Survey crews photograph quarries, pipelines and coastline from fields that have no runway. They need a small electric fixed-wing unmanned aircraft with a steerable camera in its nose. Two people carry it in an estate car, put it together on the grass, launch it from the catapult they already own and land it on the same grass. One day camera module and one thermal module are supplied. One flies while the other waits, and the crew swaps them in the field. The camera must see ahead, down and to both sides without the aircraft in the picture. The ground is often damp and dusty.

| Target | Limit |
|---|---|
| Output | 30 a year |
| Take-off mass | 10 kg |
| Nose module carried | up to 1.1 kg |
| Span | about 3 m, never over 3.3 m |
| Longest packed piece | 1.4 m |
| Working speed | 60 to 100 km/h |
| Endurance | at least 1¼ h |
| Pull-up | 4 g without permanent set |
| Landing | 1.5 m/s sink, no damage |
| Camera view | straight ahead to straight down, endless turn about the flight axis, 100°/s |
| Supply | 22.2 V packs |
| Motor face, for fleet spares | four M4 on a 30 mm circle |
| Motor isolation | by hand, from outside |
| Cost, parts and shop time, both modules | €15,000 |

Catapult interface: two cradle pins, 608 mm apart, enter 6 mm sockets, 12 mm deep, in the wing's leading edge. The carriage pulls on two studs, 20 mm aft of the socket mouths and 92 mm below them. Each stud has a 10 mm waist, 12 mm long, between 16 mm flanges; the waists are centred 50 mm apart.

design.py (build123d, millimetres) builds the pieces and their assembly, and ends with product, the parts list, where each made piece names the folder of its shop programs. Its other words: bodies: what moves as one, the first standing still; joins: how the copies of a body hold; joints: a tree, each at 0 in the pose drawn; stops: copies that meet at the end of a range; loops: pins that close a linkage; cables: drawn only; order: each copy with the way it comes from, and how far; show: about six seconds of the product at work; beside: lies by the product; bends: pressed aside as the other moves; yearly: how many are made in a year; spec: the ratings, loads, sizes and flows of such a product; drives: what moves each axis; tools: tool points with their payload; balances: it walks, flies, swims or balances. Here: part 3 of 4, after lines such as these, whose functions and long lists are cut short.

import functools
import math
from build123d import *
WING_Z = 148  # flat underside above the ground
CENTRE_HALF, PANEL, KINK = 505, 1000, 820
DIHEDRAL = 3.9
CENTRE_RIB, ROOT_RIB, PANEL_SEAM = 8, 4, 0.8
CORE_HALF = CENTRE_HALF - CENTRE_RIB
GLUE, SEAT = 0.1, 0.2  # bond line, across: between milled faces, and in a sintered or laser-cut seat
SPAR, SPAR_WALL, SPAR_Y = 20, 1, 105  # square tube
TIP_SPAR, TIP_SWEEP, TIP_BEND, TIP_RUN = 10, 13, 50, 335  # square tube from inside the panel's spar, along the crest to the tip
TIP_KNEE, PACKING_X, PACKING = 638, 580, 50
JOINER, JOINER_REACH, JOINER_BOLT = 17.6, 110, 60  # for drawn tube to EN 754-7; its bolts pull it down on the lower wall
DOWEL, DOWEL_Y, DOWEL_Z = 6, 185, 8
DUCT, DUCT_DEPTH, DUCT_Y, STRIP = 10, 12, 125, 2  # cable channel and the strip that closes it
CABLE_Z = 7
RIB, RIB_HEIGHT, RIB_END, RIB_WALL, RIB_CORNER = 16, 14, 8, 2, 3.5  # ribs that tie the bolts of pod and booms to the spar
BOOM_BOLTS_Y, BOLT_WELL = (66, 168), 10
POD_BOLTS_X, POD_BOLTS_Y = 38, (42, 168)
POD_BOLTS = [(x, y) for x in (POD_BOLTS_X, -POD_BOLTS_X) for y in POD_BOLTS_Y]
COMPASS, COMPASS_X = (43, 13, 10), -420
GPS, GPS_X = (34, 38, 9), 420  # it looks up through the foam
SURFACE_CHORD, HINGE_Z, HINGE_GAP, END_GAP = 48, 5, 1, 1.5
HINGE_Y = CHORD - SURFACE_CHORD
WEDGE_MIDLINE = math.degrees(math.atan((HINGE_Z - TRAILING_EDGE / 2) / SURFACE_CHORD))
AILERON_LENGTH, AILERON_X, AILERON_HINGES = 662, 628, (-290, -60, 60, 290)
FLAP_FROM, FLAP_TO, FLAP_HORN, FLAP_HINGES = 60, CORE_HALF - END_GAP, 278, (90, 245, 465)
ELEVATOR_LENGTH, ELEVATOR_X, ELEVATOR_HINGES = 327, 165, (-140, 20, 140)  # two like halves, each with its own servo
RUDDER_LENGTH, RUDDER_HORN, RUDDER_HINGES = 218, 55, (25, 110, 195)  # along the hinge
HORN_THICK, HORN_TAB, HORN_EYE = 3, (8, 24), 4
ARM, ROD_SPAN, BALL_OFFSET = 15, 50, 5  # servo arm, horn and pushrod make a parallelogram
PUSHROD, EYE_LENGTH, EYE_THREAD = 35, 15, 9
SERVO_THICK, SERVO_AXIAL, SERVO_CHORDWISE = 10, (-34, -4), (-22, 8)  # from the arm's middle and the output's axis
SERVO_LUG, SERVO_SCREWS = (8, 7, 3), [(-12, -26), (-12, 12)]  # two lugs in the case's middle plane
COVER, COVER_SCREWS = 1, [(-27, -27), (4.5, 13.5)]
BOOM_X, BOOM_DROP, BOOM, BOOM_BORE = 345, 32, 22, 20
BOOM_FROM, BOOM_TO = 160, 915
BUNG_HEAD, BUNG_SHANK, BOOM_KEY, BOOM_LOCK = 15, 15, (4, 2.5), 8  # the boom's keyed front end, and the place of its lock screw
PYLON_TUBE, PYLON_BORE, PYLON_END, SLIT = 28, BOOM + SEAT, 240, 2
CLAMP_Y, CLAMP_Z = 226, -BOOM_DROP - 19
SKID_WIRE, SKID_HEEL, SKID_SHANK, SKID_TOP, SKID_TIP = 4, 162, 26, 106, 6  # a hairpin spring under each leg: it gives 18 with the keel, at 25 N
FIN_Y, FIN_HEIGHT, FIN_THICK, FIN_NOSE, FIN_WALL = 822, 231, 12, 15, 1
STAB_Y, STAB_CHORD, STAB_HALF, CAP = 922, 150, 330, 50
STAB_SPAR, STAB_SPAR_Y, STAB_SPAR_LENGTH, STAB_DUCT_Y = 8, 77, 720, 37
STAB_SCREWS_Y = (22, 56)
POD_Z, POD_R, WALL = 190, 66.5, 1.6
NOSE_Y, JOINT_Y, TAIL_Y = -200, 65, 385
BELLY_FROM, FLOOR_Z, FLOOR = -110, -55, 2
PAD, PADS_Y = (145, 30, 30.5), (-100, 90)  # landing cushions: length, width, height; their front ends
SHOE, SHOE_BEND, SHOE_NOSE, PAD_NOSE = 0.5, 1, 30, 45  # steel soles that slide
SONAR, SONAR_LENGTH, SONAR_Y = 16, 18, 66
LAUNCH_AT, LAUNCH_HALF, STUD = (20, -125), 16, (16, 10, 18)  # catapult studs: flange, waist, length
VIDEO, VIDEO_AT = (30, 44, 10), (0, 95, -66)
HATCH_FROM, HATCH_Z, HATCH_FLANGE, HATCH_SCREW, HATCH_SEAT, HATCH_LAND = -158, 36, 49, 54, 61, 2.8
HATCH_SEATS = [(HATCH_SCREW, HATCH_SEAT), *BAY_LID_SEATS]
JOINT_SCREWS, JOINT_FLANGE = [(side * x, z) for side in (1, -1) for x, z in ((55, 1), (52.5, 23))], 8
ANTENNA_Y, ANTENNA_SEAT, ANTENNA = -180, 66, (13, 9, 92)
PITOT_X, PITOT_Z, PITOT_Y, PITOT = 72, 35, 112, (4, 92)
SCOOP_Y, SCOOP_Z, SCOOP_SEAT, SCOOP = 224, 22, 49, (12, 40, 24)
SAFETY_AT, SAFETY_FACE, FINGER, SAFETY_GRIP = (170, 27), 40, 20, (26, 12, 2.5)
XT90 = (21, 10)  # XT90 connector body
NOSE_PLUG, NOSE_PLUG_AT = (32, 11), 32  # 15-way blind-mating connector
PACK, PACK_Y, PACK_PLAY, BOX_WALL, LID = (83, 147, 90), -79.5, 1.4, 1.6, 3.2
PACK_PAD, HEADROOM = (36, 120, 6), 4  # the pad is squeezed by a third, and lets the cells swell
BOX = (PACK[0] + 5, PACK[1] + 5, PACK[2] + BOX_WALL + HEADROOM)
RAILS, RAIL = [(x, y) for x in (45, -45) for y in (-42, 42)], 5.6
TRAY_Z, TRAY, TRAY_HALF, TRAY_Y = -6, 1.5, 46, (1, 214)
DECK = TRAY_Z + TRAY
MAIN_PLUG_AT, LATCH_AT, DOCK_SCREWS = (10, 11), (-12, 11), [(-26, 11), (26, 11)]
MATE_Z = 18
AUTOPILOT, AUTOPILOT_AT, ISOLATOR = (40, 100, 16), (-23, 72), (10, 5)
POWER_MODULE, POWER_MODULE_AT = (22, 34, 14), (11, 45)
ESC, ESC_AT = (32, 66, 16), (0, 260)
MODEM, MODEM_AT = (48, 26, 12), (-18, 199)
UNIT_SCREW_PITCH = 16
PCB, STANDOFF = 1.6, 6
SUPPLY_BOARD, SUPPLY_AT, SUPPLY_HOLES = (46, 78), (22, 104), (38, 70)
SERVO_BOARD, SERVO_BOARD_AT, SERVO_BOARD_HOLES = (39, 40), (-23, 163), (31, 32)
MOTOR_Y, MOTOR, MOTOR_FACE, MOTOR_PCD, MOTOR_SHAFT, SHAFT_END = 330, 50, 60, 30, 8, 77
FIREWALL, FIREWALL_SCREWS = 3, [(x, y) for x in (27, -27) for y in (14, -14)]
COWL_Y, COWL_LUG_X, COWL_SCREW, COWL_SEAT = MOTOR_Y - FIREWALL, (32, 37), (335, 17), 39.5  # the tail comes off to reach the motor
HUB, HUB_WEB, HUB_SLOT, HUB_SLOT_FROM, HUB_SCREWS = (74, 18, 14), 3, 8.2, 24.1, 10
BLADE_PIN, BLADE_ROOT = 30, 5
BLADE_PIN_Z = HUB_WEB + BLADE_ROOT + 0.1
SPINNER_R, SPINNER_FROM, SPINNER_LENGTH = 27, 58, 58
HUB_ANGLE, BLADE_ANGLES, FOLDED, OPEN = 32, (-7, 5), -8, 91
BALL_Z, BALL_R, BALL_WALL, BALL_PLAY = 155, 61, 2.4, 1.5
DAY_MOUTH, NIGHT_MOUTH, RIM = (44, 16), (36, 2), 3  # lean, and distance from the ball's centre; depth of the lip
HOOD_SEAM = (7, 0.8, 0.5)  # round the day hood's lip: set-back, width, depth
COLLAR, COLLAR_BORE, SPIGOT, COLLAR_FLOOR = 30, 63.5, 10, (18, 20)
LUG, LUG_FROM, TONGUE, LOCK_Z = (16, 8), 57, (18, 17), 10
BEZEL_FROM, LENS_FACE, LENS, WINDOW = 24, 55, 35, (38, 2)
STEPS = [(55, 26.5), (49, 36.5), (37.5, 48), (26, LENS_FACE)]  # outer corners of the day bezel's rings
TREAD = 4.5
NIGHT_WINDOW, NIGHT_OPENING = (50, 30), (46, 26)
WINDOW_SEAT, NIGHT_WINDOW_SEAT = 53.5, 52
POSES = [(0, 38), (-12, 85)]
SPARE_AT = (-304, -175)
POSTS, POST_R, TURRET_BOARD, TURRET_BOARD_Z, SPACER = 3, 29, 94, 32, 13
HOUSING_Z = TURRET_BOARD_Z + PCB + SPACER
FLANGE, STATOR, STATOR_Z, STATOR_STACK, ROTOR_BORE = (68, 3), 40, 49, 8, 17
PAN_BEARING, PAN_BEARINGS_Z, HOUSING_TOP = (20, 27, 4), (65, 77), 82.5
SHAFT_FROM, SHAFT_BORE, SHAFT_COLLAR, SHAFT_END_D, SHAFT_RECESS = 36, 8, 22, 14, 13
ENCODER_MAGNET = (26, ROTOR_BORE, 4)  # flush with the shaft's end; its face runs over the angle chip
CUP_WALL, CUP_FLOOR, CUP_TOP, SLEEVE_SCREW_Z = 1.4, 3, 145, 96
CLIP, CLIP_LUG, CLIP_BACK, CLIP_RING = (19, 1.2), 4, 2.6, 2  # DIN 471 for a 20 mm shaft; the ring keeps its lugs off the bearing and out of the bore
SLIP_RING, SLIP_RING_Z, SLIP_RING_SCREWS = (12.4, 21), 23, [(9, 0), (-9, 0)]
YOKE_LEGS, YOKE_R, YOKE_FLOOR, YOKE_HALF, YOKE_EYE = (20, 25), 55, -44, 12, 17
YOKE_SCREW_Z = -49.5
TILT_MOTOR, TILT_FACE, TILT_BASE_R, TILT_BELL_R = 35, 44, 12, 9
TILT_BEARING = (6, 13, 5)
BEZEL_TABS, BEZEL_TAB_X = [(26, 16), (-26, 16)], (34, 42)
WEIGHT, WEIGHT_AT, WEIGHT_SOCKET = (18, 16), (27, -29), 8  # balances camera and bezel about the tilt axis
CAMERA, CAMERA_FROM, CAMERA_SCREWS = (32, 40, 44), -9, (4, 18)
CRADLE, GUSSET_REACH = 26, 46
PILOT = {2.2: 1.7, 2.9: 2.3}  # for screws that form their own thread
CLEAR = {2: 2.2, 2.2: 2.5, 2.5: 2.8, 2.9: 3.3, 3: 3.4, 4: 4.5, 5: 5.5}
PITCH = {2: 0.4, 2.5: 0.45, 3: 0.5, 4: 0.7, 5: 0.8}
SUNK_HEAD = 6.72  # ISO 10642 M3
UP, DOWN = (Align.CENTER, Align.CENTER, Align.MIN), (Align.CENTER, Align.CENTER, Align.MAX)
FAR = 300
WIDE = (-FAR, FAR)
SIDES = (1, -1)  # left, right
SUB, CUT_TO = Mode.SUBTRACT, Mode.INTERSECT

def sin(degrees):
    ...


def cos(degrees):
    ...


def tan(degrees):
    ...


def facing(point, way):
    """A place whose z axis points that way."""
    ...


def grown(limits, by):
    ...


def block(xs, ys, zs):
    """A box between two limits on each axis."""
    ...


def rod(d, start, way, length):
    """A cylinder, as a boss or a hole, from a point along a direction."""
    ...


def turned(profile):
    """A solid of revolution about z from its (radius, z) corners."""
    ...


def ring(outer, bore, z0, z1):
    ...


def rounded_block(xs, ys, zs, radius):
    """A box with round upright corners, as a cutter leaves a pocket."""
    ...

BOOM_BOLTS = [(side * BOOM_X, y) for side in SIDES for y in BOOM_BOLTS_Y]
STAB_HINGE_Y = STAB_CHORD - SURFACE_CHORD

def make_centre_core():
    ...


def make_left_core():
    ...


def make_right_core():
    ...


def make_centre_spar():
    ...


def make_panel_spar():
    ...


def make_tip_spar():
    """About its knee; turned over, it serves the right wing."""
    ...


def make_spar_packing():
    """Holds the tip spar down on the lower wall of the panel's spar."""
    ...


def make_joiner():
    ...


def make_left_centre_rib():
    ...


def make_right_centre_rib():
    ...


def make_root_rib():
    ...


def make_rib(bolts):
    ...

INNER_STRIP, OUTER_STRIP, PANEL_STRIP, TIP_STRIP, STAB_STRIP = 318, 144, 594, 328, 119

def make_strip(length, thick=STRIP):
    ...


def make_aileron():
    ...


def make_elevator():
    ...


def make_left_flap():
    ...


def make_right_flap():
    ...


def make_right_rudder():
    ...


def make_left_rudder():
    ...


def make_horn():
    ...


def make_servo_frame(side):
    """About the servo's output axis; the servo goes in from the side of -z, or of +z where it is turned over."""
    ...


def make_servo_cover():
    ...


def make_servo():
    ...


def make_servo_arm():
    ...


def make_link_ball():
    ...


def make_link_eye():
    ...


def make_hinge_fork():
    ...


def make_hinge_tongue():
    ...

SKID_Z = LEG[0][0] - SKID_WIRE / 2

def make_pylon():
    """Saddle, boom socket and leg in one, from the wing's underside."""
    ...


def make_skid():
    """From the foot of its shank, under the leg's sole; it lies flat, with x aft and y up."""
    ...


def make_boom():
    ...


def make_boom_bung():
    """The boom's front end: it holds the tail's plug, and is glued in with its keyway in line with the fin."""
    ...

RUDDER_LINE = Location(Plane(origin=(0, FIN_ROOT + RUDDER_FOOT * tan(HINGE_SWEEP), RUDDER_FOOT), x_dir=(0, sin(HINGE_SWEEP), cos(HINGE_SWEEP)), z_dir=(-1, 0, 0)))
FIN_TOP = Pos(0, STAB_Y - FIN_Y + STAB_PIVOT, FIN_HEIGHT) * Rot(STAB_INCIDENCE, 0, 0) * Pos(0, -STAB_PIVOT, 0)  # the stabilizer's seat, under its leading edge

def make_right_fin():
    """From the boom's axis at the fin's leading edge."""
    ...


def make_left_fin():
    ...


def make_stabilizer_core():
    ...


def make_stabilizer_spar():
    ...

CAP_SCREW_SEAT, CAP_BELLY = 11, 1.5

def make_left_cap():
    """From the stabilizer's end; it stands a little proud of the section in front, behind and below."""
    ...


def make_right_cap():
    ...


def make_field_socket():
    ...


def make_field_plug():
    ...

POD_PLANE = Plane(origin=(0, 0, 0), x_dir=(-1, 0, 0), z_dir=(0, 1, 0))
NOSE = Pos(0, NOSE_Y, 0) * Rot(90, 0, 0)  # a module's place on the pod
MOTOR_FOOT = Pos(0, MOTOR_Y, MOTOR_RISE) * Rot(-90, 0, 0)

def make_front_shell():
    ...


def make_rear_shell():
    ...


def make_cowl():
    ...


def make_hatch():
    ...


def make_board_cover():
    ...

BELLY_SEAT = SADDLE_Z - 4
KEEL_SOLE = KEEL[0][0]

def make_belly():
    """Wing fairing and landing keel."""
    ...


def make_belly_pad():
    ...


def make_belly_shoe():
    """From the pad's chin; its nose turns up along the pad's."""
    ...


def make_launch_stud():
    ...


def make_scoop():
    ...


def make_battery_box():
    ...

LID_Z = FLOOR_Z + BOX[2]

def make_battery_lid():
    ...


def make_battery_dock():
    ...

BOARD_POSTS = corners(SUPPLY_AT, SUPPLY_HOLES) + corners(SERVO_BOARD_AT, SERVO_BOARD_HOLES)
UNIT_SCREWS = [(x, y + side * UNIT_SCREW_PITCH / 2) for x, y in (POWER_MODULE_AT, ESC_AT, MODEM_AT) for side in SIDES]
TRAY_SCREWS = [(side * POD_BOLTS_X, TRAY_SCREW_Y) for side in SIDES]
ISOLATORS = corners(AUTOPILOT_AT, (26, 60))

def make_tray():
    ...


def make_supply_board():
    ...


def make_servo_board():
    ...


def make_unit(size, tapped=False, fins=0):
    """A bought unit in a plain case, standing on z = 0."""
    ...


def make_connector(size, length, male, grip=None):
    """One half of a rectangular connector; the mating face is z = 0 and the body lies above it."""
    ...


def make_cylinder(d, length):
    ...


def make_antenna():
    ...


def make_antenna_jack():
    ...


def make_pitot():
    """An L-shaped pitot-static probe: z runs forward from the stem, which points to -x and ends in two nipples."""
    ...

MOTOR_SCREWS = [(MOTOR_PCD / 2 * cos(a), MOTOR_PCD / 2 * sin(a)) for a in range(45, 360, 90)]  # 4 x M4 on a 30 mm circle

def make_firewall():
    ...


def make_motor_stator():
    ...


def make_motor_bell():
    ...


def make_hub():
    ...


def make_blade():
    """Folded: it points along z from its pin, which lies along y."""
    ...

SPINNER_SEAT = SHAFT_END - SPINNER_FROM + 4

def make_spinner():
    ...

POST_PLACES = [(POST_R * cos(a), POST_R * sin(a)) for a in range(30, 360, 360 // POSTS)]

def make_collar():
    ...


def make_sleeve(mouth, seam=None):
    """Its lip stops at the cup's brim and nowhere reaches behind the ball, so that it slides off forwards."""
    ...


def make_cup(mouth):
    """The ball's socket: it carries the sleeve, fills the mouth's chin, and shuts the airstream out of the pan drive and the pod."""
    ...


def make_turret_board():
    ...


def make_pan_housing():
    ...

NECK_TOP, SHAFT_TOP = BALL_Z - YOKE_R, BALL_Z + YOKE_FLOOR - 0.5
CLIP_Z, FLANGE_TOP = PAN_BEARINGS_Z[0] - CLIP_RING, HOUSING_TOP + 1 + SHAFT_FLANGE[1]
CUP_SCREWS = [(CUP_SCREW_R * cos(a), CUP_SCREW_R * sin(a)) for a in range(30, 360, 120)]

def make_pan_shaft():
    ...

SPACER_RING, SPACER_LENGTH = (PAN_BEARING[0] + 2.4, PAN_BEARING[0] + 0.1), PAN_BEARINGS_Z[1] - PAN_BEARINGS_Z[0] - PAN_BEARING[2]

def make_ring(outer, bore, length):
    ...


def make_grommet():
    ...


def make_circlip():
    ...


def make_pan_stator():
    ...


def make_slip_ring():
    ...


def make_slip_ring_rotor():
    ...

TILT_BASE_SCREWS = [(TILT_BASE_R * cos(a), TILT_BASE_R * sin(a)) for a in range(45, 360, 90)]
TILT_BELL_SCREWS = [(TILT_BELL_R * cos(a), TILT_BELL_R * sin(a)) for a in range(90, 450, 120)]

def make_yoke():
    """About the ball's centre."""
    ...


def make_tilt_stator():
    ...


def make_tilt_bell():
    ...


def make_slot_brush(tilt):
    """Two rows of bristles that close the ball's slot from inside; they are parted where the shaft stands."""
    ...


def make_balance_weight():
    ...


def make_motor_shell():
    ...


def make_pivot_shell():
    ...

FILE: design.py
def bezel(outside, inside, seat, opening):
    """The ball's front: it ties the halves together and carries window and camera."""
    tabs = [block([side * x for x in BEZEL_TAB_X], (y - 4, y + 4), (z - 4, FAR)) for side in SIDES for y, z in BEZEL_TABS]
    seat_y, foot = CAMERA[1] / 2, CAMERA_SCREWS[0] - 5
    gusset = [(seat_y, foot), (seat_y + 3, foot), (GUSSET_REACH, BEZEL_FROM), (GUSSET_REACH, FAR), (seat_y, FAR)]
    with BuildPart() as cradle:  # a channel whose flanges run into the dome
        add(block(grown((0, 0), CRADLE / 2), (seat_y, seat_y + 3), (foot, FAR)))
        for side in SIDES:
            add(Solid.extrude(Face(Wire.make_polygon([(side * CRADLE / 2, y, z) for y, z in gusset])), (-2 * side, 0, 0)))
    with BuildPart() as room:
        add(inside)
        add([*tabs, cradle.part], mode=SUB)
    with BuildPart() as front:
        add(outside)
        add(room.part, mode=SUB)
        add([arm & block(WIDE, WIDE, (-FAR, BEZEL_FROM + 1)) for arm in (*tabs, cradle.part)])
        add([seat, opening], mode=SUB)
        add([rod(PILOT[2.2], (side * (BEZEL_TAB_X[0] - 0.5), y, z), (side, 0, 0), 9) for side in SIDES for y, z in BEZEL_TABS], mode=SUB)
        add([rod(CLEAR[2], (0, 0, z), (0, 1, 0), 30) for z in CAMERA_SCREWS], mode=SUB)
    return front.part


def make_day_bezel():
    foot = math.sqrt(BALL_R**2 - BEZEL_FROM**2)
    with BuildPart() as outside:
        with BuildSketch(Plane.XZ) as profile:
            terraces = [point for r, z in STEPS[:-1] for point in ((r, z), (r - TREAD, z))]
            Polygon((0, BEZEL_FROM), (foot, BEZEL_FROM), *terraces, STEPS[-1], (0, LENS_FACE), align=None)
            fillet([v for v in profile.vertices() if any(math.dist((v.X, v.Y), step) < 0.01 for step in STEPS[1:])], 2)
        revolve(axis=Axis.Z)
    lining = [(r - TREAD - 1.5, z - 1.5) for r, z in STEPS[:-1]]
    inside = turned([(0, BEZEL_FROM - 1), (lining[0][0] + 1, BEZEL_FROM - 1), *lining, (STEPS[-1][0] - 2, WINDOW_SEAT - 3), (0, WINDOW_SEAT - 3)])
    return bezel(outside.part, inside, rod(WINDOW[0] + 0.4, (0, 0, WINDOW_SEAT), (0, 0, -1), 4), rod(LENS, (0, 0, WINDOW_SEAT - 1), (0, 0, 1), 20))


def window_block(size, zs, grown=0):
    return rounded_block(*[(-s / 2 - grown, s / 2 + grown) for s in size], zs, 6)


def make_night_bezel():
    outside = Solid.make_sphere(BALL_R) & block(WIDE, WIDE, (BEZEL_FROM, FAR))
    inside = Solid.make_sphere(BALL_R - BALL_WALL) & block(WIDE, WIDE, (BEZEL_FROM - 1, NIGHT_WINDOW_SEAT - 3))
    return bezel(outside, inside, window_block(NIGHT_WINDOW, (NIGHT_WINDOW_SEAT - 4, NIGHT_WINDOW_SEAT), 0.2), window_block(NIGHT_OPENING, (NIGHT_WINDOW_SEAT - 1, FAR)))


def make_night_window():
    with BuildPart() as pane:
        add(window_block(NIGHT_WINDOW, (0, WINDOW[1])))
    return pane.part


def make_camera(lens):
    front = CAMERA_FROM + CAMERA[2]
    with BuildPart() as camera:
        with Locations((0, 0, CAMERA_FROM)):
            Box(*CAMERA, align=UP)
        chamfer(camera.edges().filter_by(Axis.Z), 3)
        add(turned([(0, front), (lens / 2, front), (lens / 2, 48), (lens / 2 - 2, 48), (lens / 2 - 3, 46), (0, 47)]))
        add([rod(2, (0, CAMERA[1] / 2, z), (0, -1, 0), 4.5) for z in CAMERA_SCREWS], mode=SUB)
    return camera.part


# ================================================================ standard parts
def make_screw(d, length, head, high, top=None, sunk=False):
    """Cap, button or pan head on z = 0; a countersunk head lies under it."""
    crown = [(d / 2, -high), (head / 2, 0), (0, 0)] if sunk else [(d / 2, 0), (head / 2, 0), (head / 2, high * (0.3 if top else 0.9)), ((top or 0.9 * head) / 2, high), (0, high)]
    with BuildPart() as screw:
        add(turned([(0, -length), (0.38 * d, -length), (d / 2, 0.12 * d - length), *crown]))
        with BuildSketch(Plane.XY.offset(0 if sunk else high)):
            RegularPolygon(0.33 * d, 6, major_radius=False)
        extrude(amount=-0.55 * high, mode=SUB)
    return screw.part


def make_cap_screw(d, length):
    return make_screw(d, length, {2: 3.8, 3: 5.5, 4: 7, 5: 8.5}[d], d)


def make_button_screw(d, length):
    return make_screw(d, length, {2.5: 4.7, 3: 5.7, 4: 7.6}[d], 0.55 * d, 0.8 * d)


def make_sunk_screw(length):
    return make_screw(3, length, SUNK_HEAD, 1.86, sunk=True)


def make_tapping_screw(d, length):
    return make_screw(d, length, 1.9 * d, 0.83 * d, 1.25 * d)


def make_nut(d):
    flats, hexagon, high = {2: (4, 1.6, 1.6), 3: (5.5, 2.5, 4), 4: (7, 3.1, 5)}[d]
    with BuildPart() as nut:
        with BuildSketch():
            RegularPolygon(flats / 2, 6, major_radius=False)
        extrude(amount=hexagon)
        Cylinder(0.47 * flats, high, align=UP)
        Hole(d / 2, high)
    return nut.part


def make_insert(d, length):
    with BuildPart() as insert:
        add(ring(d + 1, d, -length, 0))
    return insert.part


def make_bearing_inner(bore, outer, width):
    return make_ring(bore + 0.32 * (outer - bore), bore, width)


def make_bearing_outer(bore, outer, width):
    shield, race = (bore + 0.32 * (outer - bore)) / 2 + 0.03, (outer - 0.3 * (outer - bore)) / 2
    with BuildPart() as part:
        add(turned([(shield, 0.3), (race, 0.3), (race, 0), (outer / 2, 0), (outer / 2, width), (race, width), (race, width - 0.3), (shield, width - 0.3)]))
    return part.part


def make_pin(d, length, z0=0):
    with BuildPart() as pin:
        with Locations((0, 0, z0)):
            Cylinder(d / 2, length, align=UP)
        chamfer(pin.edges().filter_by(GeomType.CIRCLE), d / 10)
    return pin.part


def make_hex_spacer():
    with BuildPart() as spacer:
        with BuildSketch():
            RegularPolygon(5.5 / 2, 6, major_radius=False)
        extrude(amount=SPACER)
        Cylinder(1.5, 6, align=DOWN)
        with Locations((0, 0, SPACER)):
            Hole(1.5, 7)
    return spacer.part


# ================================================================ where everything stands
WING, HULL = Pos(0, 0, WING_Z), Pos(0, 0, POD_Z)
PANELS = [WING * Pos(side * CENTRE_HALF, 0, 0) * Rot(0, -side * DIHEDRAL, 0) for side in SIDES]
PYLONS = [WING * Pos(side * BOOM_X, 0, 0) for side in SIDES]
BOOM_ROOTS = [pylon * Pos(0, BOOM_FROM, -BOOM_DROP) * POD_PLANE.location for pylon in PYLONS]
FINS = [pylon * Pos(0, FIN_Y, -BOOM_DROP) for pylon in PYLONS]
STAB = WING * Pos(0, FIN_Y, -BOOM_DROP) * FIN_TOP * Pos(0, 0, CAP_BELLY)
TAIL_JOINTS = [STAB * Pos(side * BOOM_X, STAB_DUCT_Y, -CAP_BELLY) for side in SIDES]
BATTERY = HULL * Pos(0, PACK_Y, FLOOR_Z)
ENGINE = HULL * MOTOR_FOOT
ROTOR = ENGINE * Rot(0, 0, -HUB_ANGLE)
PROP_HUB = ROTOR * Pos(0, 0, MOTOR_FACE)
BLADE_PINS = [PROP_HUB * Rot(0, 0, angle) * Pos(BLADE_PIN, 0, BLADE_PIN_Z) for angle in (0, 180)]
MODULES = [HULL * NOSE, Pos(*SPARE_AT, LUG[1]) * Rot(0, 0, 8)]
PANS = [module * Rot(0, 0, pan) for module, (pan, _) in zip(MODULES, POSES)]
YOKES = [pan * Pos(0, 0, BALL_Z) for pan in PANS]
BALLS = [yoke * Rot(tilt, 0, 0) for yoke, (_, tilt) in zip(YOKES, POSES)]
ACROSS = Plane.YZ.location  # lays a flat piece across x, or an axis along z along x
OVER = Rot(180, 0, 0)
X, Y, Z = (1, 0, 0), (0, 1, 0), (0, 0, 1)
BACK_X, BACK_Y, BACK_Z = (-1, 0, 0), (0, -1, 0), (0, 0, -1)


class Control:
    """A control surface with its servo and pushrod. In `line`, x is the hinge and the servo's cover faces -z."""

    def __init__(self, name, copy, host, line, horn, hinges, side, angle, travel):
        self.name, self.copy, self.host, self.line, self.side = name, copy, host, line, side
        self.range = [limit - angle for limit in travel]
        swing, flip = Rot(angle, 0, 0), Rot(0, 180 * (side < 0), 0)
        at_horn = line * Pos(horn, 0, 0)
        self.output = at_horn * Pos(0, -ROD_SPAN, 0)
        self.surface, self.horn = line * swing, at_horn * swing * ACROSS
        self.servo = self.output * flip
        self.arm = self.output * swing * Rot(0, 0, 180 * (side < 0))
        self.cover = self.output * Pos(0, 0, -(SERVO_THICK + COVER) / 2) * flip
        self.screws = [self.output * Pos(side * u, v, -SERVO_THICK / 2 - COVER) * OVER for u, v in COVER_SCREWS]
        self.lug_screws = [self.output * Pos(side * u, v, -SERVO_LUG[2] / 2) * OVER for u, v in SERVO_SCREWS]
        self.pivots = [base * Pos(side * BALL_OFFSET, ARM * sin(angle), -ARM * cos(angle)) for base in (self.output, at_horn)]
        self.balls = [pivot * facing((0, 0, 0), (side, 0, 0)) for pivot in self.pivots]
        self.eyes = [pivot * ACROSS * Rot(0, 0, turn) for pivot, turn in zip(self.pivots, (0, 180))]
        self.rod = self.pivots[0] * facing((0, (ROD_SPAN + PUSHROD) / 2, 0), Y)
        self.forks = [line * Pos(x, 0, 0) for x in hinges]
        self.tongues = [fork * Rot(angle - WEDGE_MIDLINE, 0, 0) for fork in self.forks]


HINGE_LINE = Pos(0, HINGE_Y, HINGE_Z)
RUDDER_LINES = [FINS[0] * RUDDER_LINE * Rot(0, 180, 0), FINS[1] * RUDDER_LINE]
TAIL_TRAVEL = (WEDGE_MIDLINE - 25, WEDGE_MIDLINE + 25)  # elevator and rudders are neutral with the wedge's midline in line
CONTROLS = [
    Control("left aileron", "Aileron-1", "Left core-1", PANELS[0] * HINGE_LINE * Pos(AILERON_X, 0, 0), 0, AILERON_HINGES, 1, 5, (-20, 20)),
    Control("right aileron", "Aileron-2", "Right core-1", PANELS[1] * HINGE_LINE * Pos(-AILERON_X, 0, 0), 0, AILERON_HINGES, -1, -3, (-20, 20)),
    Control("left flap", "Left flap-1", "Centre core-1", WING * HINGE_LINE, FLAP_HORN, FLAP_HINGES, 1, 0, (-25, 5)),
    Control("right flap", "Right flap-1", "Centre core-1", WING * HINGE_LINE, -FLAP_HORN, [-x for x in FLAP_HINGES], -1, 0, (-25, 5)),
    Control("left elevator", "Elevator-1", "Stabilizer core-1", STAB * Pos(ELEVATOR_X, STAB_HINGE_Y, HINGE_Z), 0, ELEVATOR_HINGES, -1, 0, TAIL_TRAVEL),
    Control("right elevator", "Elevator-2", "Stabilizer core-1", STAB * Pos(-ELEVATOR_X, STAB_HINGE_Y, HINGE_Z), 0, ELEVATOR_HINGES, 1, 0, TAIL_TRAVEL),
    Control("left rudder", "Left rudder-1", "Left fin-1", RUDDER_LINES[0], -RUDDER_HORN, [-x for x in RUDDER_HINGES], -1, WEDGE_MIDLINE, TAIL_TRAVEL),
    Control("right rudder", "Right rudder-1", "Right fin-1", RUDDER_LINES[1], RUDDER_HORN, RUDDER_HINGES, 1, WEDGE_MIDLINE, TAIL_TRAVEL),
]

if __name__ == "__main__":
    aileron, elevator, horn, joiner, root_rib, panel_spar = make_aileron(), make_elevator(), make_horn(), make_joiner(), make_root_rib(), make_panel_spar()
    boom_rib, pod_rib, tip_spar, packing, tip_strip = make_rib(BOOM_BOLTS_Y), make_rib(POD_BOLTS_Y), make_tip_spar(), make_spar_packing(), make_strip(TIP_STRIP, SPAR_WALL)
    servo, servo_arm, servo_frames, servo_cover = make_servo(), make_servo_arm(), {side: make_servo_frame(side) for side in SIDES}, make_servo_cover()
    link_ball, link_eye, pushrod, fork, tongue = make_link_ball(), make_link_eye(), make_pin(2, PUSHROD, -PUSHROD), make_hinge_fork(), make_hinge_tongue()
    pylon, skid, boom, bung, field_socket, field_plug = make_pylon(), make_skid(), make_boom(), make_boom_bung(), make_field_socket(), make_field_plug()
    inner_strip, outer_strip, panel_strip, stab_strip = make_strip(INNER_STRIP), make_strip(OUTER_STRIP), make_strip(PANEL_STRIP), make_strip(STAB_STRIP)
    scoop, pad, shoe, stud, blade, isolator = make_scoop(), make_belly_pad(), make_belly_shoe(), make_launch_stud(), make_blade(), make_cylinder(*ISOLATOR)
    collar, turret_board, housing, pan_shaft, yoke = make_collar(), make_turret_board(), make_pan_housing(), make_pan_shaft(), make_yoke()
    motor_shell, pivot_shell, weight = make_motor_shell(), make_pivot_shell(), make_balance_weight()
    pan_stator, pan_rotor, tilt_stator, tilt_bell = make_pan_stator(), make_ring(24.7, ROTOR_BORE, STATOR_STACK + 4), make_tilt_stator(), make_tilt_bell()
    pan_inner, pan_outer = make_bearing_inner(*PAN_BEARING), make_bearing_outer(*PAN_BEARING)
    tilt_inner, tilt_outer = make_bearing_inner(*TILT_BEARING), make_bearing_outer(*TILT_BEARING)
    slip_ring, slip_rotor, circlip, bearing_spacer = make_slip_ring(), make_slip_ring_rotor(), make_circlip(), make_ring(*SPACER_RING, SPACER_LENGTH)
    magnet, gyro, nose_plug, hex_spacer = make_ring(*ENCODER_MAGNET), make_unit((18, 18, 4)), make_connector(NOSE_PLUG, COLLAR_FLOOR[0] - 0.2, True), make_hex_spacer()
    grommet, dowel, clip_ring, standoff = make_grommet(), make_pin(DOWEL, 20), make_ring(*SPACER_RING, CLIP_RING), make_ring(4.2, 3, STANDOFF + 2)
    m3_insert, m5_insert, m2_nut, m3_nut, m4_nut = make_insert(3, 5), make_insert(5, 8), make_nut(2), make_nut(3), make_nut(4)
    small_tapper, tapper, m2_insert, m4_insert = make_tapping_screw(2.2, 6.5), make_tapping_screw(2.9, 9.5), make_insert(2, 3), make_insert(4, 8)
    deep_tapper, link_screw, m2x6, wing_bolt = make_tapping_screw(2.2, 9.5), make_cap_screw(2, 8), make_cap_screw(2, 6), make_cap_screw(5, 25)
    m3x6, m3x8, m25x8, m4x12 = make_button_screw(3, 6), make_button_screw(3, 8), make_button_screw(2.5, 8), make_button_screw(4, 12)

    m3x20, m3x25, m4x8, m4x20, m4x16 = make_cap_screw(3, 20), make_cap_screw(3, 25), make_cap_screw(4, 8), make_cap_screw(4, 20), make_cap_screw(4, 16)
    stab_screw, lock_screw, boom_screw = make_button_screw(3, 18), make_sunk_screw(10), make_sunk_screw(8)
    board_z, tail_posts = TRAY_Z + STANDOFF + 2, [(side * BOOM_X, y) for side in SIDES for y in STAB_SCREWS_Y]
    assembly = Compound(children=[
        WING * make_centre_core(),  # Centre core-1
        WING * Pos(0, SPAR_Y, SPAR / 2) * make_centre_spar(),  # Centre spar-1
        WING * Pos(CENTRE_HALF, 0, 0) * make_left_centre_rib(),  # Left centre rib-1
        WING * Pos(-CENTRE_HALF, 0, 0) * make_right_centre_rib(),  # Right centre rib-1
        *[WING * Pos(side * BOOM_X, 0) * ACROSS * boom_rib for side in SIDES],  # Boom rib
        *[WING * Pos(side * POD_BOLTS_X, 0) * ACROSS * pod_rib for side in SIDES],  # Pod rib
        *[WING * Pos(side * (BOOM_X - 5 - INNER_STRIP / 2), DUCT_Y) * inner_strip for side in SIDES],  # Inner strip
        *[WING * Pos(side * (CORE_HALF - 1 - OUTER_STRIP / 2), DUCT_Y) * outer_strip for side in SIDES],  # Outer strip
        WING * Pos(COMPASS_X, DUCT_Y + (DUCT + COMPASS[1] + GLUE) / 2) * make_unit(COMPASS),  # Magnetometer-1
        WING * Pos(GPS_X, DUCT_Y + (DUCT + GPS[1] + GLUE) / 2) * make_unit(GPS),  # Navigation receiver-1
        *[WING * Rot(0, 0, 90 - 90 * side) * Pos(CENTRE_HALF, side * SPAR_Y) * joiner for side in SIDES],  # Joiner
        *[WING * Pos(side * (CENTRE_HALF - JOINER_BOLT), SPAR_Y) * OVER * m4x12 for side in SIDES],  # Joiner bolt
        *[panel * Pos(side * JOINER_BOLT, SPAR_Y) * OVER * m4x12 for side, panel in zip(SIDES, PANELS)],  # Joiner bolt
        PANELS[0] * make_left_core(),  # Left core-1
        PANELS[1] * make_right_core(),  # Right core-1
        *[panel * Pos(0, SPAR_Y, SPAR / 2) * Rot(0, 0, 90 - 90 * side) * panel_spar for side, panel in zip(SIDES, PANELS)],  # Panel spar
        *[panel * Pos(side * PACKING_X, SPAR_Y, SPAR / 2) * Rot(0, 0, 90 - 90 * side) * packing for side, panel in zip(SIDES, PANELS)],  # Spar packing
        *[panel * Pos(side * TIP_KNEE, SPAR_Y, SPAR_WALL + TIP_SPAR / 2) * Rot(0, 90 - 90 * side, 0) * tip_spar for side, panel in zip(SIDES, PANELS)],  # Tip spar
        *[panel * Pos(side * TIP_KNEE, SPAR_Y) * Rot(0, 0, side * TIP_SWEEP) * Pos(side * (TIP_RUN - TIP_STRIP / 2), 0) * tip_strip for side, panel in zip(SIDES, PANELS)],  # Tip strip
        *[panel * Pos(min(side * ROOT_RIB, 0), 0) * ACROSS * root_rib for side, panel in zip(SIDES, PANELS)],  # Root rib
        *[panel * facing((-7 * side, DOWEL_Y, DOWEL_Z), (side, 0, 0)) * dowel for side, panel in zip(SIDES, PANELS)],  # Wing dowel
        *[panel * Pos(side * (ROOT_RIB + PANEL_STRIP / 2), DUCT_Y) * panel_strip for side, panel in zip(SIDES, PANELS)],  # Panel strip
        *[panel * facing((-side * PANEL_SEAM, DUCT_Y, CABLE_Z), (side, 0, 0)) * field_socket for side, panel in zip(SIDES, PANELS)],  # Field socket
        *[panel * facing((0, DUCT_Y, CABLE_Z), (side, 0, 0)) * field_plug for side, panel in zip(SIDES, PANELS)],  # Field plug
        *[control.surface * aileron for control in CONTROLS[:2]],  # Aileron
        CONTROLS[2].surface * make_left_flap(),  # Left flap-1
        CONTROLS[3].surface * make_right_flap(),  # Right flap-1
        *[control.surface * elevator for control in CONTROLS[4:6]],  # Elevator
        CONTROLS[6].surface * make_left_rudder(),  # Left rudder-1
        CONTROLS[7].surface * make_right_rudder(),  # Right rudder-1
        *[control.horn * horn for control in CONTROLS],  # Horn
        *[control.servo * servo_frames[1] for control in CONTROLS if control.side > 0],  # Servo frame
        *[control.servo * servo_frames[-1] for control in CONTROLS if control.side < 0],  # Mirrored servo frame
        *[control.servo * servo for control in CONTROLS],  # Servo
        *[control.arm * servo_arm for control in CONTROLS],  # Servo arm
        *[place * Pos(0, 0, -SERVO_LUG[2]) * m2_insert for control in CONTROLS for place in control.lug_screws],  # Servo insert
        *[place * m2x6 for control in CONTROLS for place in control.lug_screws],  # Servo screw
        *[control.cover * servo_cover for control in CONTROLS],  # Servo cover
        *[place * small_tapper for control in CONTROLS for place in control.screws],  # Cover screw
        *[control.rod * pushrod for control in CONTROLS],  # Pushrod
        *[place * link_eye for control in CONTROLS for place in control.eyes],  # Link eye
        *[place * facing((EYE_LENGTH, 0, 0), X) * m2_nut for control in CONTROLS for place in control.eyes],  # Link nut
        *[place * link_ball for control in CONTROLS for place in control.balls],  # Link ball
        *[place * Pos(0, 0, 2) * link_screw for control in CONTROLS for place in control.balls],  # Link screw
        *[place * fork for control in CONTROLS for place in control.forks],  # Hinge fork
        *[place * tongue for control in CONTROLS for place in control.tongues],  # Hinge tongue
        *[place * pylon for place in PYLONS],  # Pylon
        *[WING * Pos(at) * m5_insert for at in BOOM_BOLTS],  # Wing insert
        *[WING * Pos(*at, RIB_HEIGHT) * wing_bolt for at in BOOM_BOLTS],  # Wing bolt
        *[place * Pos(0, SKID_HEEL, SKID_Z) * ACROSS * skid for place in PYLONS],  # Skid
        *[place * facing((7, CLAMP_Y, CLAMP_Z), X) * m4x20 for place in PYLONS],  # Clamp screw
        *[place * facing((-7, CLAMP_Y, CLAMP_Z), BACK_X) * m4_nut for place in PYLONS],  # Clamp nut
        *[place * Pos(0, 0, BUNG_HEAD) * boom for place in BOOM_ROOTS],  # Boom
        *[place * bung for place in BOOM_ROOTS],  # Boom bung
        *[place * facing((BOOM / 2 - 0.5, BOOM_FROM + BOOM_LOCK, -BOOM_DROP), X) * m3_insert for place in PYLONS],  # Bung insert
        *[place * facing((PYLON_TUBE / 2, BOOM_FROM + BOOM_LOCK, -BOOM_DROP), X) * boom_screw for place in PYLONS],  # Boom screw
        *[place * field_socket for place in BOOM_ROOTS],  # Field socket
        *[place * field_plug for place in BOOM_ROOTS],  # Field plug
        FINS[0] * make_left_fin(),  # Left fin-1
        FINS[1] * make_right_fin(),  # Right fin-1
        *[place * field_socket for place in TAIL_JOINTS],  # Field socket
        *[place * field_plug for place in TAIL_JOINTS],  # Tail plug
        *[STAB * Pos(*at, -CAP_BELLY) * m3_insert for at in tail_posts],  # Fin insert
        *[STAB * Pos(*at, CAP_SCREW_SEAT) * stab_screw for at in tail_posts],  # Stabilizer screw
        STAB * make_stabilizer_core(),  # Stabilizer core-1
        STAB * Pos(0, STAB_SPAR_Y, STAB_SPAR / 2) * make_stabilizer_spar(),  # Stabilizer spar-1
        *[STAB * Pos(side * (STAB_HALF - 1 - STAB_STRIP / 2), STAB_DUCT_Y) * stab_strip for side in SIDES],  # Stabilizer strip
        STAB * Pos(STAB_HALF, 0) * make_left_cap(),  # Left cap-1
        STAB * Pos(-STAB_HALF, 0) * make_right_cap(),  # Right cap-1
        HULL * make_front_shell(),  # Front shell-1
        HULL * make_rear_shell(),  # Rear shell-1
        HULL * make_cowl(),  # Cowl-1
        *[HULL * facing((side * COWL_SEAT, *COWL_SCREW), (side, 0, 0)) * deep_tapper for side in SIDES],  # Cowl screw
        HULL * make_hatch(),  # Hatch-1
        HULL * make_board_cover(),  # Board cover-1
        HULL * make_belly(),  # Belly-1
        *[HULL * facing((x, JOINT_Y, z), BACK_Y) * m4_insert for x, z in JOINT_SCREWS],  # Shell insert
        *[HULL * facing((x, JOINT_Y - JOINT_FLANGE, z), BACK_Y) * m4x16 for x, z in JOINT_SCREWS],  # Shell screw
        *[WING * Pos(*at, RIB_HEIGHT) * OVER * m5_insert for at in POD_BOLTS],  # Wing insert
        *[HULL * Pos(*at, BELLY_SEAT) * OVER * wing_bolt for at in POD_BOLTS],  # Wing bolt
        *[HULL * Pos(0, y, z) * m3_insert for y, z in HATCH_SEATS],  # Hatch insert
        *[HULL * Pos(0, y, z + HATCH_LAND) * m3x8 for y, z in HATCH_SEATS],  # Hatch screw
        *[HULL * Pos(side * SCOOP_SEAT, SCOOP_Y, SCOOP_Z) * Rot(0, 90 - 90 * side, 0) * scoop for side in SIDES],  # Scoop
        HULL * Pos(PITOT_X, PITOT_Y, PITOT_Z) * Rot(90, 0, 0) * make_pitot(),  # Pitot tube-1
        HULL * Pos(0, ANTENNA_Y, ANTENNA_SEAT) * make_antenna_jack(),  # Antenna jack-1
        HULL * Pos(0, ANTENNA_Y, ANTENNA_SEAT + 2) * make_antenna(),  # Antenna-1
        *[HULL * Pos(0, y, KEEL_SOLE) * pad for y in PADS_Y],  # Belly pad
        *[HULL * Pos(0, y + PAD[2] / tan(PAD_NOSE), KEEL_SOLE - PAD[2]) * shoe for y in PADS_Y],  # Belly shoe
        HULL * Pos(0, SONAR_Y, KEEL_SOLE + 1) * make_cylinder(SONAR, SONAR_LENGTH),  # Height sensor-1
        HULL * Pos(VIDEO_AT) * make_unit(VIDEO, fins=5),  # Video transmitter-1
        HULL * facing((30, *LAUNCH_AT), X) * make_pin(5, 60, -60),  # Launch rod-1
        *[HULL * facing((side * LAUNCH_HALF, *LAUNCH_AT), (side, 0, 0)) * stud for side in SIDES],  # Launch stud
        HULL * Pos(SAFETY_FACE, *SAFETY_AT) * ACROSS * OVER * make_connector(XT90, 16, False),  # Safety socket-1
        HULL * Pos(SAFETY_FACE, *SAFETY_AT) * ACROSS * make_connector(XT90, 12, True, SAFETY_GRIP),  # Safety plug-1
        MODULES[0] * Pos(0, NOSE_PLUG_AT) * OVER * make_connector(NOSE_PLUG, 14, False),  # Nose socket-1
        *[MODULES[0] * facing((0, side * (COLLAR_BORE - 0.3), LOCK_Z), (0, side, 0)) * m3_insert for side in SIDES],  # Lock insert
        *[MODULES[0] * facing((0, side * POD_R, LOCK_Z), (0, side, 0)) * lock_screw for side in SIDES],  # Lock screw
        BATTERY * make_battery_box(),  # Battery box-1
        BATTERY * Pos(0, 0, BOX_WALL) * make_unit(PACK),  # Battery-1
        BATTERY * Pos(0, 0, BOX[2] - PACK_PAD[2]) * make_unit(PACK_PAD),  # Battery pad-1
        BATTERY * Pos(0, 0, BOX[2]) * make_battery_lid(),  # Battery lid-1
        *[BATTERY * Pos(*at, BOX[2] + LID) * deep_tapper for at in RAILS],  # Lid screw
        HULL * Pos(*MAIN_PLUG_AT, MATE_Z) * make_connector(XT90, LID_Z - MATE_Z, True),  # Battery plug-1
        HULL * Pos(*LATCH_AT, LID_Z + LID) * make_screw(4, 30, 14, 5),  # Battery screw-1
        HULL * Pos(0, 0, DECK) * make_battery_dock(),  # Battery dock-1
        HULL * Pos(*MAIN_PLUG_AT, MATE_Z) * OVER * make_connector(XT90, MATE_Z - DECK - 2, False),  # Battery socket-1
        HULL * Pos(*LATCH_AT, MATE_Z) * make_insert(4, 6),  # Dock insert-1
        *[HULL * Pos(*at, TRAY_Z) * OVER * tapper for at in DOCK_SCREWS],  # Dock screw
        HULL * Pos(0, 0, TRAY_Z) * make_tray(),  # Tray-1
        *[HULL * Pos(*at, DECK) * tapper for at in TRAY_SCREWS],  # Tray screw
        *[HULL * Pos(*at, TRAY_Z) * standoff for at in BOARD_POSTS],  # Standoff
        HULL * Pos(*SUPPLY_AT, board_z) * make_supply_board(),  # Supply board-1
        HULL * Pos(*SERVO_BOARD_AT, board_z) * make_servo_board(),  # Servo board-1
        *[HULL * Pos(*at, board_z + PCB) * m3x6 for at in BOARD_POSTS],  # Board screw
        HULL * Pos(*POWER_MODULE_AT, DECK) * make_unit(POWER_MODULE, True),  # Power module-1
        HULL * Pos(*ESC_AT, DECK) * make_unit(ESC, True, 6),  # Motor controller-1
        HULL * Pos(*MODEM_AT, DECK) * make_unit(MODEM, True),  # Modem-1
        *[HULL * Pos(*at, TRAY_Z) * OVER * m3x6 for at in UNIT_SCREWS],  # Unit screw
        *[HULL * Pos(*at, DECK) * isolator for at in ISOLATORS],  # Isolator
        HULL * Pos(*AUTOPILOT_AT, DECK + ISOLATOR[1]) * make_unit(AUTOPILOT),  # Autopilot-1
        ENGINE * make_firewall(),  # Firewall-1
        *[ENGINE * Pos(*at, -FIREWALL) * m3_insert for at in FIREWALL_SCREWS],  # Frame insert
        *[ENGINE * Pos(at) * m3x8 for at in FIREWALL_SCREWS],  # Firewall screw
        ENGINE * make_motor_stator(),  # Motor stator-1
        ROTOR * make_motor_bell(),  # Motor bell-1
        *[ENGINE * Pos(*at, -FIREWALL) * OVER * m4x8 for at in MOTOR_SCREWS],  # Motor screw
        PROP_HUB * make_hub(),  # Hub-1
        *[PROP_HUB * Pos(side * HUB_SCREWS, 0, HUB[2]) * m3x20 for side in SIDES],  # Hub screw
        *[pin * Rot(0, angle, 0) * blade for pin, angle in zip(BLADE_PINS, BLADE_ANGLES)],  # Blade
        *[pin * facing((0, HUB[1] / 2, 0), Y) * m3x25 for pin in BLADE_PINS],  # Blade screw
        *[pin * facing((0, -HUB[1] / 2, 0), BACK_Y) * m3_nut for pin in BLADE_PINS],  # Blade nut
        ROTOR * Pos(0, 0, SPINNER_FROM) * make_spinner(),  # Spinner-1
        ROTOR * Pos(0, 0, SPINNER_FROM + SPINNER_SEAT) * make_cap_screw(3, 12),  # Spinner screw-1
        MODULES[0] * collar,  # Day collar-1
        MODULES[1] * collar,  # Night collar-1
        PANS[0] * make_sleeve(DAY_MOUTH, HOOD_SEAM),  # Day sleeve-1
        PANS[1] * make_sleeve(NIGHT_MOUTH),  # Night sleeve-1
        PANS[0] * make_cup(DAY_MOUTH),  # Day cup-1
        PANS[1] * make_cup(NIGHT_MOUTH),  # Night cup-1
        *[pan * Pos(*at, FLANGE_TOP + CUP_FLOOR) * m3x8 for pan in PANS for at in CUP_SCREWS],  # Cup screw
        *[pan * facing((side * POD_R, 0, SLEEVE_SCREW_Z), (side, 0, 0)) * deep_tapper for pan in PANS for side in SIDES],  # Sleeve screw
        *[module * Pos(0, NOSE_PLUG_AT, 0.2) * nose_plug for module in MODULES],  # Nose plug
        *[module * Pos(*at, TURRET_BOARD_Z) * m3_insert for module in MODULES for at in POST_PLACES],  # Post insert
        *[module * Pos(0, 0, TURRET_BOARD_Z) * turret_board for module in MODULES],  # Turret board
        *[module * Pos(*at, TURRET_BOARD_Z + PCB) * hex_spacer for module in MODULES for at in POST_PLACES],  # Hex spacer
        *[module * housing for module in MODULES],  # Pan housing
        *[module * Pos(*at, HOUSING_Z + FLANGE[1]) * m3x8 for module in MODULES for at in POST_PLACES],  # Housing screw
        *[module * Pos(0, 0, SLIP_RING_Z) * slip_ring for module in MODULES],  # Slip ring
        *[pan * Pos(0, 0, SLIP_RING_Z) * slip_rotor for pan in PANS],  # Slip ring rotor
        *[module * Pos(*at, SLIP_RING_Z + 2) * small_tapper for module in MODULES for at in SLIP_RING_SCREWS],  # Slip ring screw
        *[module * Pos(0, 0, z) * pan_outer for module in MODULES for z in PAN_BEARINGS_Z],  # Pan bearing outer
        *[pan * Pos(0, 0, z) * pan_inner for pan in PANS for z in PAN_BEARINGS_Z],  # Pan bearing inner
        *[pan * Pos(0, 0, PAN_BEARINGS_Z[0] + PAN_BEARING[2]) * bearing_spacer for pan in PANS],  # Bearing spacer
        *[pan * pan_shaft for pan in PANS],  # Pan shaft
        *[pan * Pos(0, 0, CLIP_Z) * clip_ring for pan in PANS],  # Clip ring
        *[pan * Pos(0, 0, CLIP_Z - CLIP[1]) * circlip for pan in PANS],  # Circlip
        *[pan * Pos(0, 0, SHAFT_TOP) * grommet for pan in PANS],  # Shaft grommet
        *[module * Pos(0, 0, STATOR_Z) * pan_stator for module in MODULES],  # Pan stator
        *[pan * Pos(0, 0, STATOR_Z - 2) * pan_rotor for pan in PANS],  # Pan rotor
        *[pan * Pos(0, 0, SHAFT_FROM) * magnet for pan in PANS],  # Encoder magnet
        *[place * yoke for place in YOKES],  # Yoke
        *[place * facing((0, YOKE_HALF, YOKE_SCREW_Z), Y) * m3x8 for place in YOKES],  # Yoke screw
        *[place * Pos(YOKE_LEGS[1], 0) * ACROSS * tilt_stator for place in YOKES],  # Tilt stator
        *[ball * Pos(YOKE_LEGS[1], 0) * ACROSS * tilt_bell for ball in BALLS],  # Tilt bell
        *[place * facing((YOKE_LEGS[0], *at), BACK_X) * m25x8 for place in YOKES for at in TILT_BASE_SCREWS],  # Stator screw
        *[ball * facing((TILT_FACE + 4.5, *at), X) * m25x8 for ball in BALLS for at in TILT_BELL_SCREWS],  # Bell screw
        *[place * facing((-YOKE_LEGS[1] - 1.5, 0, 0), X) * tilt_outer for place in YOKES],  # Tilt bearing outer
        *[ball * facing((-YOKE_LEGS[1] - 1.5, 0, 0), X) * tilt_inner for ball in BALLS],  # Tilt bearing inner
        *[ball * facing((-YOKE_LEGS[0] - 1, 0, 0), BACK_X) * dowel for ball in BALLS],  # Tilt pin
        BALLS[0] * motor_shell,  # Day motor shell-1
        BALLS[1] * motor_shell,  # Night motor shell-1
        BALLS[0] * pivot_shell,  # Day pivot shell-1
        BALLS[1] * pivot_shell,  # Night pivot shell-1
        BALLS[0] * make_slot_brush(POSES[0][1]),  # Day brush-1
        BALLS[1] * make_slot_brush(POSES[1][1]),  # Night brush-1
        *[ball * facing((side * WEIGHT_AT[0], 0, WEIGHT_AT[1]), (side, 0, 0)) * weight for ball in BALLS for side in SIDES],  # Balance weight
        BALLS[0] * make_day_bezel(),  # Day bezel-1
        BALLS[1] * make_night_bezel(),  # Night bezel-1
        *[ball * facing((side * (BEZEL_TAB_X[1] + 3), *at), (side, 0, 0)) * deep_tapper for ball in BALLS for side in SIDES for at in BEZEL_TABS],  # Bezel screw
        BALLS[0] * Pos(0, 0, WINDOW_SEAT - WINDOW[1]) * make_cylinder(*WINDOW),  # Day window-1
        BALLS[1] * Pos(0, 0, NIGHT_WINDOW_SEAT - WINDOW[1]) * make_night_window(),  # Night window-1
        BALLS[0] * make_camera(32),  # Day camera-1
        BALLS[1] * make_camera(28),  # Night camera-1
        *[ball * facing((0, CAMERA[1] / 2 + 3, z), Y) * m2x6 for ball in BALLS for z in CAMERA_SCREWS],  # Camera screw
        *[ball * Pos(0, 8, CAMERA_FROM) * OVER * gyro for ball in BALLS],  # Gyro
    ])


# ================================================================ the product
def point(place, at=(0, 0, 0)):
    return [round(v, 3) for v in (place * Pos(at)).position]


def way(place, along):
    return [round(b - a, 5) for a, b in zip(place.position, (place * Pos(along)).position)]


def copies(name, *numbers):
    return [f"{name}-{n}" for n in numbers]


def share(name, each, k):
    """The copies that belong to the k-th of several like groups, counted from 0."""
    return copies(name, *range(k * each + 1, (k + 1) * each + 1))


def made(material, finish, folder=None, **more):
    return {"material": material, "finish": finish, "folder": folder, **more}


def bought(name, grams=None, finish=None, material=None, threads=None, **more):
    entry = {"bought": name, "grams": grams, "finish": finish, "material": material, "threads": threads, **more}
    return {key: value for key, value in entry.items() if value}


def thread(d, start, end, male=False, pitch=None):
    return {"male": male, "d": d, "pitch": pitch or PITCH[d], "from": list(start), "to": list(end)}


def tapped(d, places, z0, z1):
    return [thread(d, (*at, z0), (*at, z1)) for at in places]


SKIN, TAIL, SHADE, WHITE, NIGHT = "#cfd2e8 paint", "#d9deec paint", "#a9b2cc paint", "#eceaee paint", "#17191c paint"
ALLOY, HARD_ALLOY = "aluminium 6061-T6", "aluminium 7075-T6"
UNIT_THREADS = tapped(3, [(0, side * UNIT_SCREW_PITCH / 2) for side in SIDES], 0, 6)
SERVO_UNIT = "digital wing servo 30 x 30 x 10, metal gears 300:1, ball-borne output, potentiometer, 6 V 1 A, 0.75 N m, with plug-in lead and aluminium arm"
MOTOR_UNIT = "brushless outrunner motor 4130, 400 KV, 22.2 V 55 A 1200 W, shaft 8, two shielded ball bearings"
PAN_UNIT = "frameless torque motor 40 x 8, bore 17, 0.1 N m"
TILT_UNIT = "brushless gimbal motor 35 x 19 with magnetic encoder, 12 V 0.8 A, 0.08 N m"
SLIP_UNIT = "capsule slip ring 12.4 mm, 18 ways, 2 A"
PAN_BEARING_UNIT = "thin-section ball bearing 6704-2RS, 20 x 27 x 4"

PIECES = {
    "Centre core": made("foam", SKIN),
    "Left core": made("foam", SKIN),
    "Right core": made("foam", SKIN),
    "Stabilizer core": made("foam", TAIL),
    "Centre spar": made(HARD_ALLOY, SKIN),
    "Panel spar": made(HARD_ALLOY, SKIN),
    "Stabilizer spar": made(ALLOY, TAIL),
    "Joiner": made(HARD_ALLOY, "aluminium"),
    "Left centre rib": made("PA12", SKIN),
    "Right centre rib": made("PA12", SKIN),
    "Root rib": made("plywood", SKIN),
    **{name: made(ALLOY, "aluminium") for name in ("Boom rib", "Pod rib", "Tip spar")},
    "Spar packing": made("PA12", "white plastic"),
    **{f"{name} strip": made("spruce", SKIN) for name in ("Inner", "Outer", "Panel", "Tip")},
    "Stabilizer strip": made("spruce", TAIL),
    "Elevator": made("cedar", TAIL),
    **{name: made("PA12", TAIL) for name in ("Left cap", "Right cap")},
    **{name: made("cedar", SKIN) for name in ("Aileron", "Left flap", "Right flap", "Left rudder", "Right rudder")},
    "Horn": made("aluminium 5052-H32", "aluminium"),
    **{name: made("ASA", "black plastic") for name in ("Servo frame", "Mirrored servo frame")},
    "Servo cover": made("ABS", SKIN),
    "Pylon": made("PA12", SHADE),
    "Skid": made("stainless spring steel 301", "stainless steel"),
    "Boom bung": made("PA12", "white plastic"),
    **{name: made("PA12", SKIN) for name in ("Left fin", "Right fin", "Front shell", "Rear shell", "Cowl", "Hatch", "Board cover", "Belly", "Spinner")},
    "Scoop": made("PA12", "black paint"),
    "Belly pad": made("foam", "black rubber"),
    "Belly shoe": made("stainless steel 304", "stainless steel"),
    "Launch stud": made(ALLOY, "aluminium"),
    **{name: made("ASA", "dark grey plastic") for name in ("Battery box", "Battery dock")},
    "Battery lid": made("PA12", "white plastic"),
    "Tray": made("aluminium 5052-H32", "black anodised"),
    "Firewall": made(ALLOY, "aluminium"),
    "Hub": made(HARD_ALLOY, "black anodised"),
    **{name: made("FR4", "green") for name in ("Supply board", "Servo board", "Turret board")},
    "Day collar": made("PA12", WHITE, "collar"),
    "Night collar": made("PA12", "#b6bdcc paint", "collar"),
    "Day sleeve": made("PA12", "#bcc4e0 paint"),
    "Night sleeve": made("PA12", "#8f98ac paint"),
    "Day cup": made("PA12", SKIN),
    "Night cup": made("PA12", SKIN),
    "Day bezel": made("PA12", WHITE),
    "Night bezel": made("PA12", NIGHT),
    "Day motor shell": made("PA12", WHITE, "motor_shell"),
    "Night motor shell": made("PA12", NIGHT, "motor_shell"),
    "Day pivot shell": made("PA12", WHITE, "pivot_shell"),
    "Night pivot shell": made("PA12", NIGHT, "pivot_shell"),
    "Balance weight": made("brass C360", "brass"),
    "Yoke": made("PA12", "white plastic"),
    "Pan housing": made(ALLOY, "aluminium"),
    "Pan shaft": made(HARD_ALLOY, "aluminium"),
    **{name: made(ALLOY, "aluminium") for name in ("Bearing spacer", "Clip ring")},
    "Boom": bought("roll-wrapped carbon tube 22 x 20 x 740, white", 76, SKIN, "carbon fibre"),
    "Blade": bought("carbon folding propeller blade 16 x 10, root 8, bore 3", 17, "#26262a plastic", "carbon fibre"),
    "Blade screw": bought("blade bolt M3 x 25, class 12.9, plain shank 17.5", 1.7, "blackened steel", "alloy steel 42CrMo4", [thread(3, (0, 0, -17.5), (0, 0, -25), True)]),
    "Motor stator": bought(MOTOR_UNIT, 250, "copper", "copper on silicon steel", tapped(4, MOTOR_SCREWS, 0, 6)),
    "Motor bell": bought(MOTOR_UNIT, 150, "black anodised", "aluminium and steel", tapped(3, [(side * HUB_SCREWS, 0) for side in SIDES], MOTOR_FACE, MOTOR_FACE - 8) + tapped(3, [(0, 0)], SHAFT_END, SHAFT_END - 10)),
    "Servo": bought(SERVO_UNIT, 22, "#8c1c1c paint", "aluminium"),
    "Servo arm": bought(SERVO_UNIT, 2, "aluminium", "aluminium", [thread(2, (HORN_THICK / 2, 0, -ARM), (-HORN_THICK / 2, 0, -ARM))]),
    "Link eye": bought("ball link M2, ball 4.8", 0.3, "white plastic", "PA6-GF30", [thread(2, (EYE_LENGTH, 0, 0), (EYE_LENGTH - EYE_THREAD, 0, 0))]),
    "Link ball": bought("ball link M2, ball 4.8", 0.4, "brass", "brass"),
    "Hinge fork": bought("pinned hinge point 3 x 28", 0.15, "white plastic", "PA6"),
    "Hinge tongue": bought("pinned hinge point 3 x 28", 0.15, "white plastic", "PA6"),
    "Field socket": bought("keyed blind-mating socket 8 mm, 6 ways, 2 A", 2, "black plastic", "PA6"),
    "Field plug": bought("keyed blind-mating plug 8 mm, 6 ways, 2 A", 2, "black plastic", "PA6"),
    "Tail plug": bought("keyed blind-mating plug 8 mm, 6 ways, 2 A, side entry", 2, "black plastic", "PA6"),
    "Nose socket": bought("keyed blind-mating socket 15 ways, 3 A", 8, "black plastic", "PA6"),
    "Nose plug": bought("keyed blind-mating plug 15 ways, 3 A", 8, "black plastic", "PA6"),
    "Battery": bought("lithium polymer battery pack 6S 22.2 V 20 Ah with protection board and thermistor", 2410, "#2b4a8c plastic", "lithium polymer"),
    "Battery pad": bought("self-adhesive foam pad 36 x 120 x 6", 3, "black rubber", "foam"),
    "Battery plug": bought("XT90-S anti-spark plug, 90 A", 9, "yellow plastic", "PA6"),
    "Battery socket": bought("XT90 socket, 90 A", 7, "yellow plastic", "PA6"),
    "Safety socket": bought("XT90 socket, 90 A", 7, "yellow plastic", "PA6"),
    "Safety plug": bought("XT90-S loop plug with pull grip, motor isolating switch, 90 A", 10, "white plastic", "PA6"),
    "Power module": bought("power module with 80 A fuse and Hall current sensor", 30, "black plastic", "PA6", UNIT_THREADS),
    "Motor controller": bought("sensorless brushless speed controller 6S 80 A with brake, cut-off on loss of signal and bullet plugs", 85, "black anodised", "aluminium", UNIT_THREADS),
    "Modem": bought("telemetry and command modem 2.4 GHz, 5 V 0.6 A", 30, "aluminium", "aluminium", UNIT_THREADS),
    "Autopilot": bought("autopilot with inertial unit, barometer, airspeed sensor and ten servo outputs with watchdog, 5 V 0.4 A, cased", 60, "dark grey plastic", "ABS"),
    "Isolator": bought("self-adhesive rubber isolator 10 x 5", 0.5, "black rubber", "rubber NR"),
    "Navigation receiver": bought("satellite navigation receiver with patch antenna, 5 V 0.06 A", 40, "black plastic", "ABS"),
    "Magnetometer": bought("three-axis magnetometer, 5 V 0.02 A", 12, SKIN, "ABS"),
    "Height sensor": bought("ultrasonic height sensor 16 mm, 5 V 0.02 A", 8, "black plastic", "ABS"),
    "Video transmitter": bought("video transmitter 5.8 GHz with patch antenna, 12 V 0.3 A", 28, "aluminium", "aluminium"),
    "Pitot tube": bought("L-shaped pitot-static tube 4 x 92 with two hose nipples 2 mm", 4, "dark grey paint", "aluminium"),
    "Antenna": bought("whip antenna 2.4 GHz, SMA", 14, "black rubber", "TPE", [thread(6.35, (0, 0, 0), (0, 0, 7), pitch=0.706)]),
    "Antenna jack": bought("SMA bulkhead jack", 4, "brass", "brass", [thread(6.35, (0, 0, 2), (0, 0, 8), True, 0.706)]),
    "Battery screw": bought("knurled thumb screw M4 x 30", 8, "stainless steel", "stainless steel 304", [thread(4, (0, 0, 0), (0, 0, -30), True)]),
    "Pan stator": bought(PAN_UNIT, 60, "copper", "copper on silicon steel"),
    "Pan rotor": bought(PAN_UNIT, 22, "nickel", "steel ring with neodymium magnets"),
    "Tilt stator": bought(TILT_UNIT, 32, "copper", "copper on silicon steel", tapped(2.5, TILT_BASE_SCREWS, 0, 4.5)),
    "Tilt bell": bought(TILT_UNIT, 22, "black anodised", "aluminium and steel", tapped(2.5, TILT_BELL_SCREWS, TILT_FACE - YOKE_LEGS[1], TILT_FACE - YOKE_LEGS[1] - 4.5)),
    "Slip ring": bought(SLIP_UNIT, 7, "black plastic", "PA6"),
    "Slip ring rotor": bought(SLIP_UNIT, 3, "black plastic", "PA6"),
    "Pan bearing outer": bought(PAN_BEARING_UNIT, 3.5, "steel", "bearing steel 100Cr6"),
    "Pan bearing inner": bought(PAN_BEARING_UNIT, 2.4, "steel", "bearing steel 100Cr6"),
    "Tilt bearing outer": bought("BEARING 686"),
    "Tilt bearing inner": bought("BEARING 686"),
    "Circlip": bought("shaft circlip DIN 471 20 x 1.2, groove 19 x 1.3", 1.3, "blackened steel", "spring steel", flexible=True),

    **{f"{kind} brush": bought("self-adhesive slot brush 24 wide, two rows of fine nylon bristles", 2, "black plastic", "PA6", flexible=True) for kind in ("Day", "Night")},
    "Shaft grommet": bought("rubber cable grommet for an 8 mm bore", 0.3, "black rubber", "rubber EPDM"),
    "Encoder magnet": bought("diametric encoder ring magnet 26 x 17 x 4, N42H", 9.1, "nickel", "neodymium"),
    "Gyro": bought("rate gyro module, 3.3 V 0.01 A", 3, "green", "FR4"),
    "Day camera": bought("10x zoom block camera, 12 V 0.3 A", 95, "black plastic", "ABS", [thread(2, (0, CAMERA[1] / 2, z), (0, CAMERA[1] / 2 - 4.5, z)) for z in CAMERA_SCREWS]),
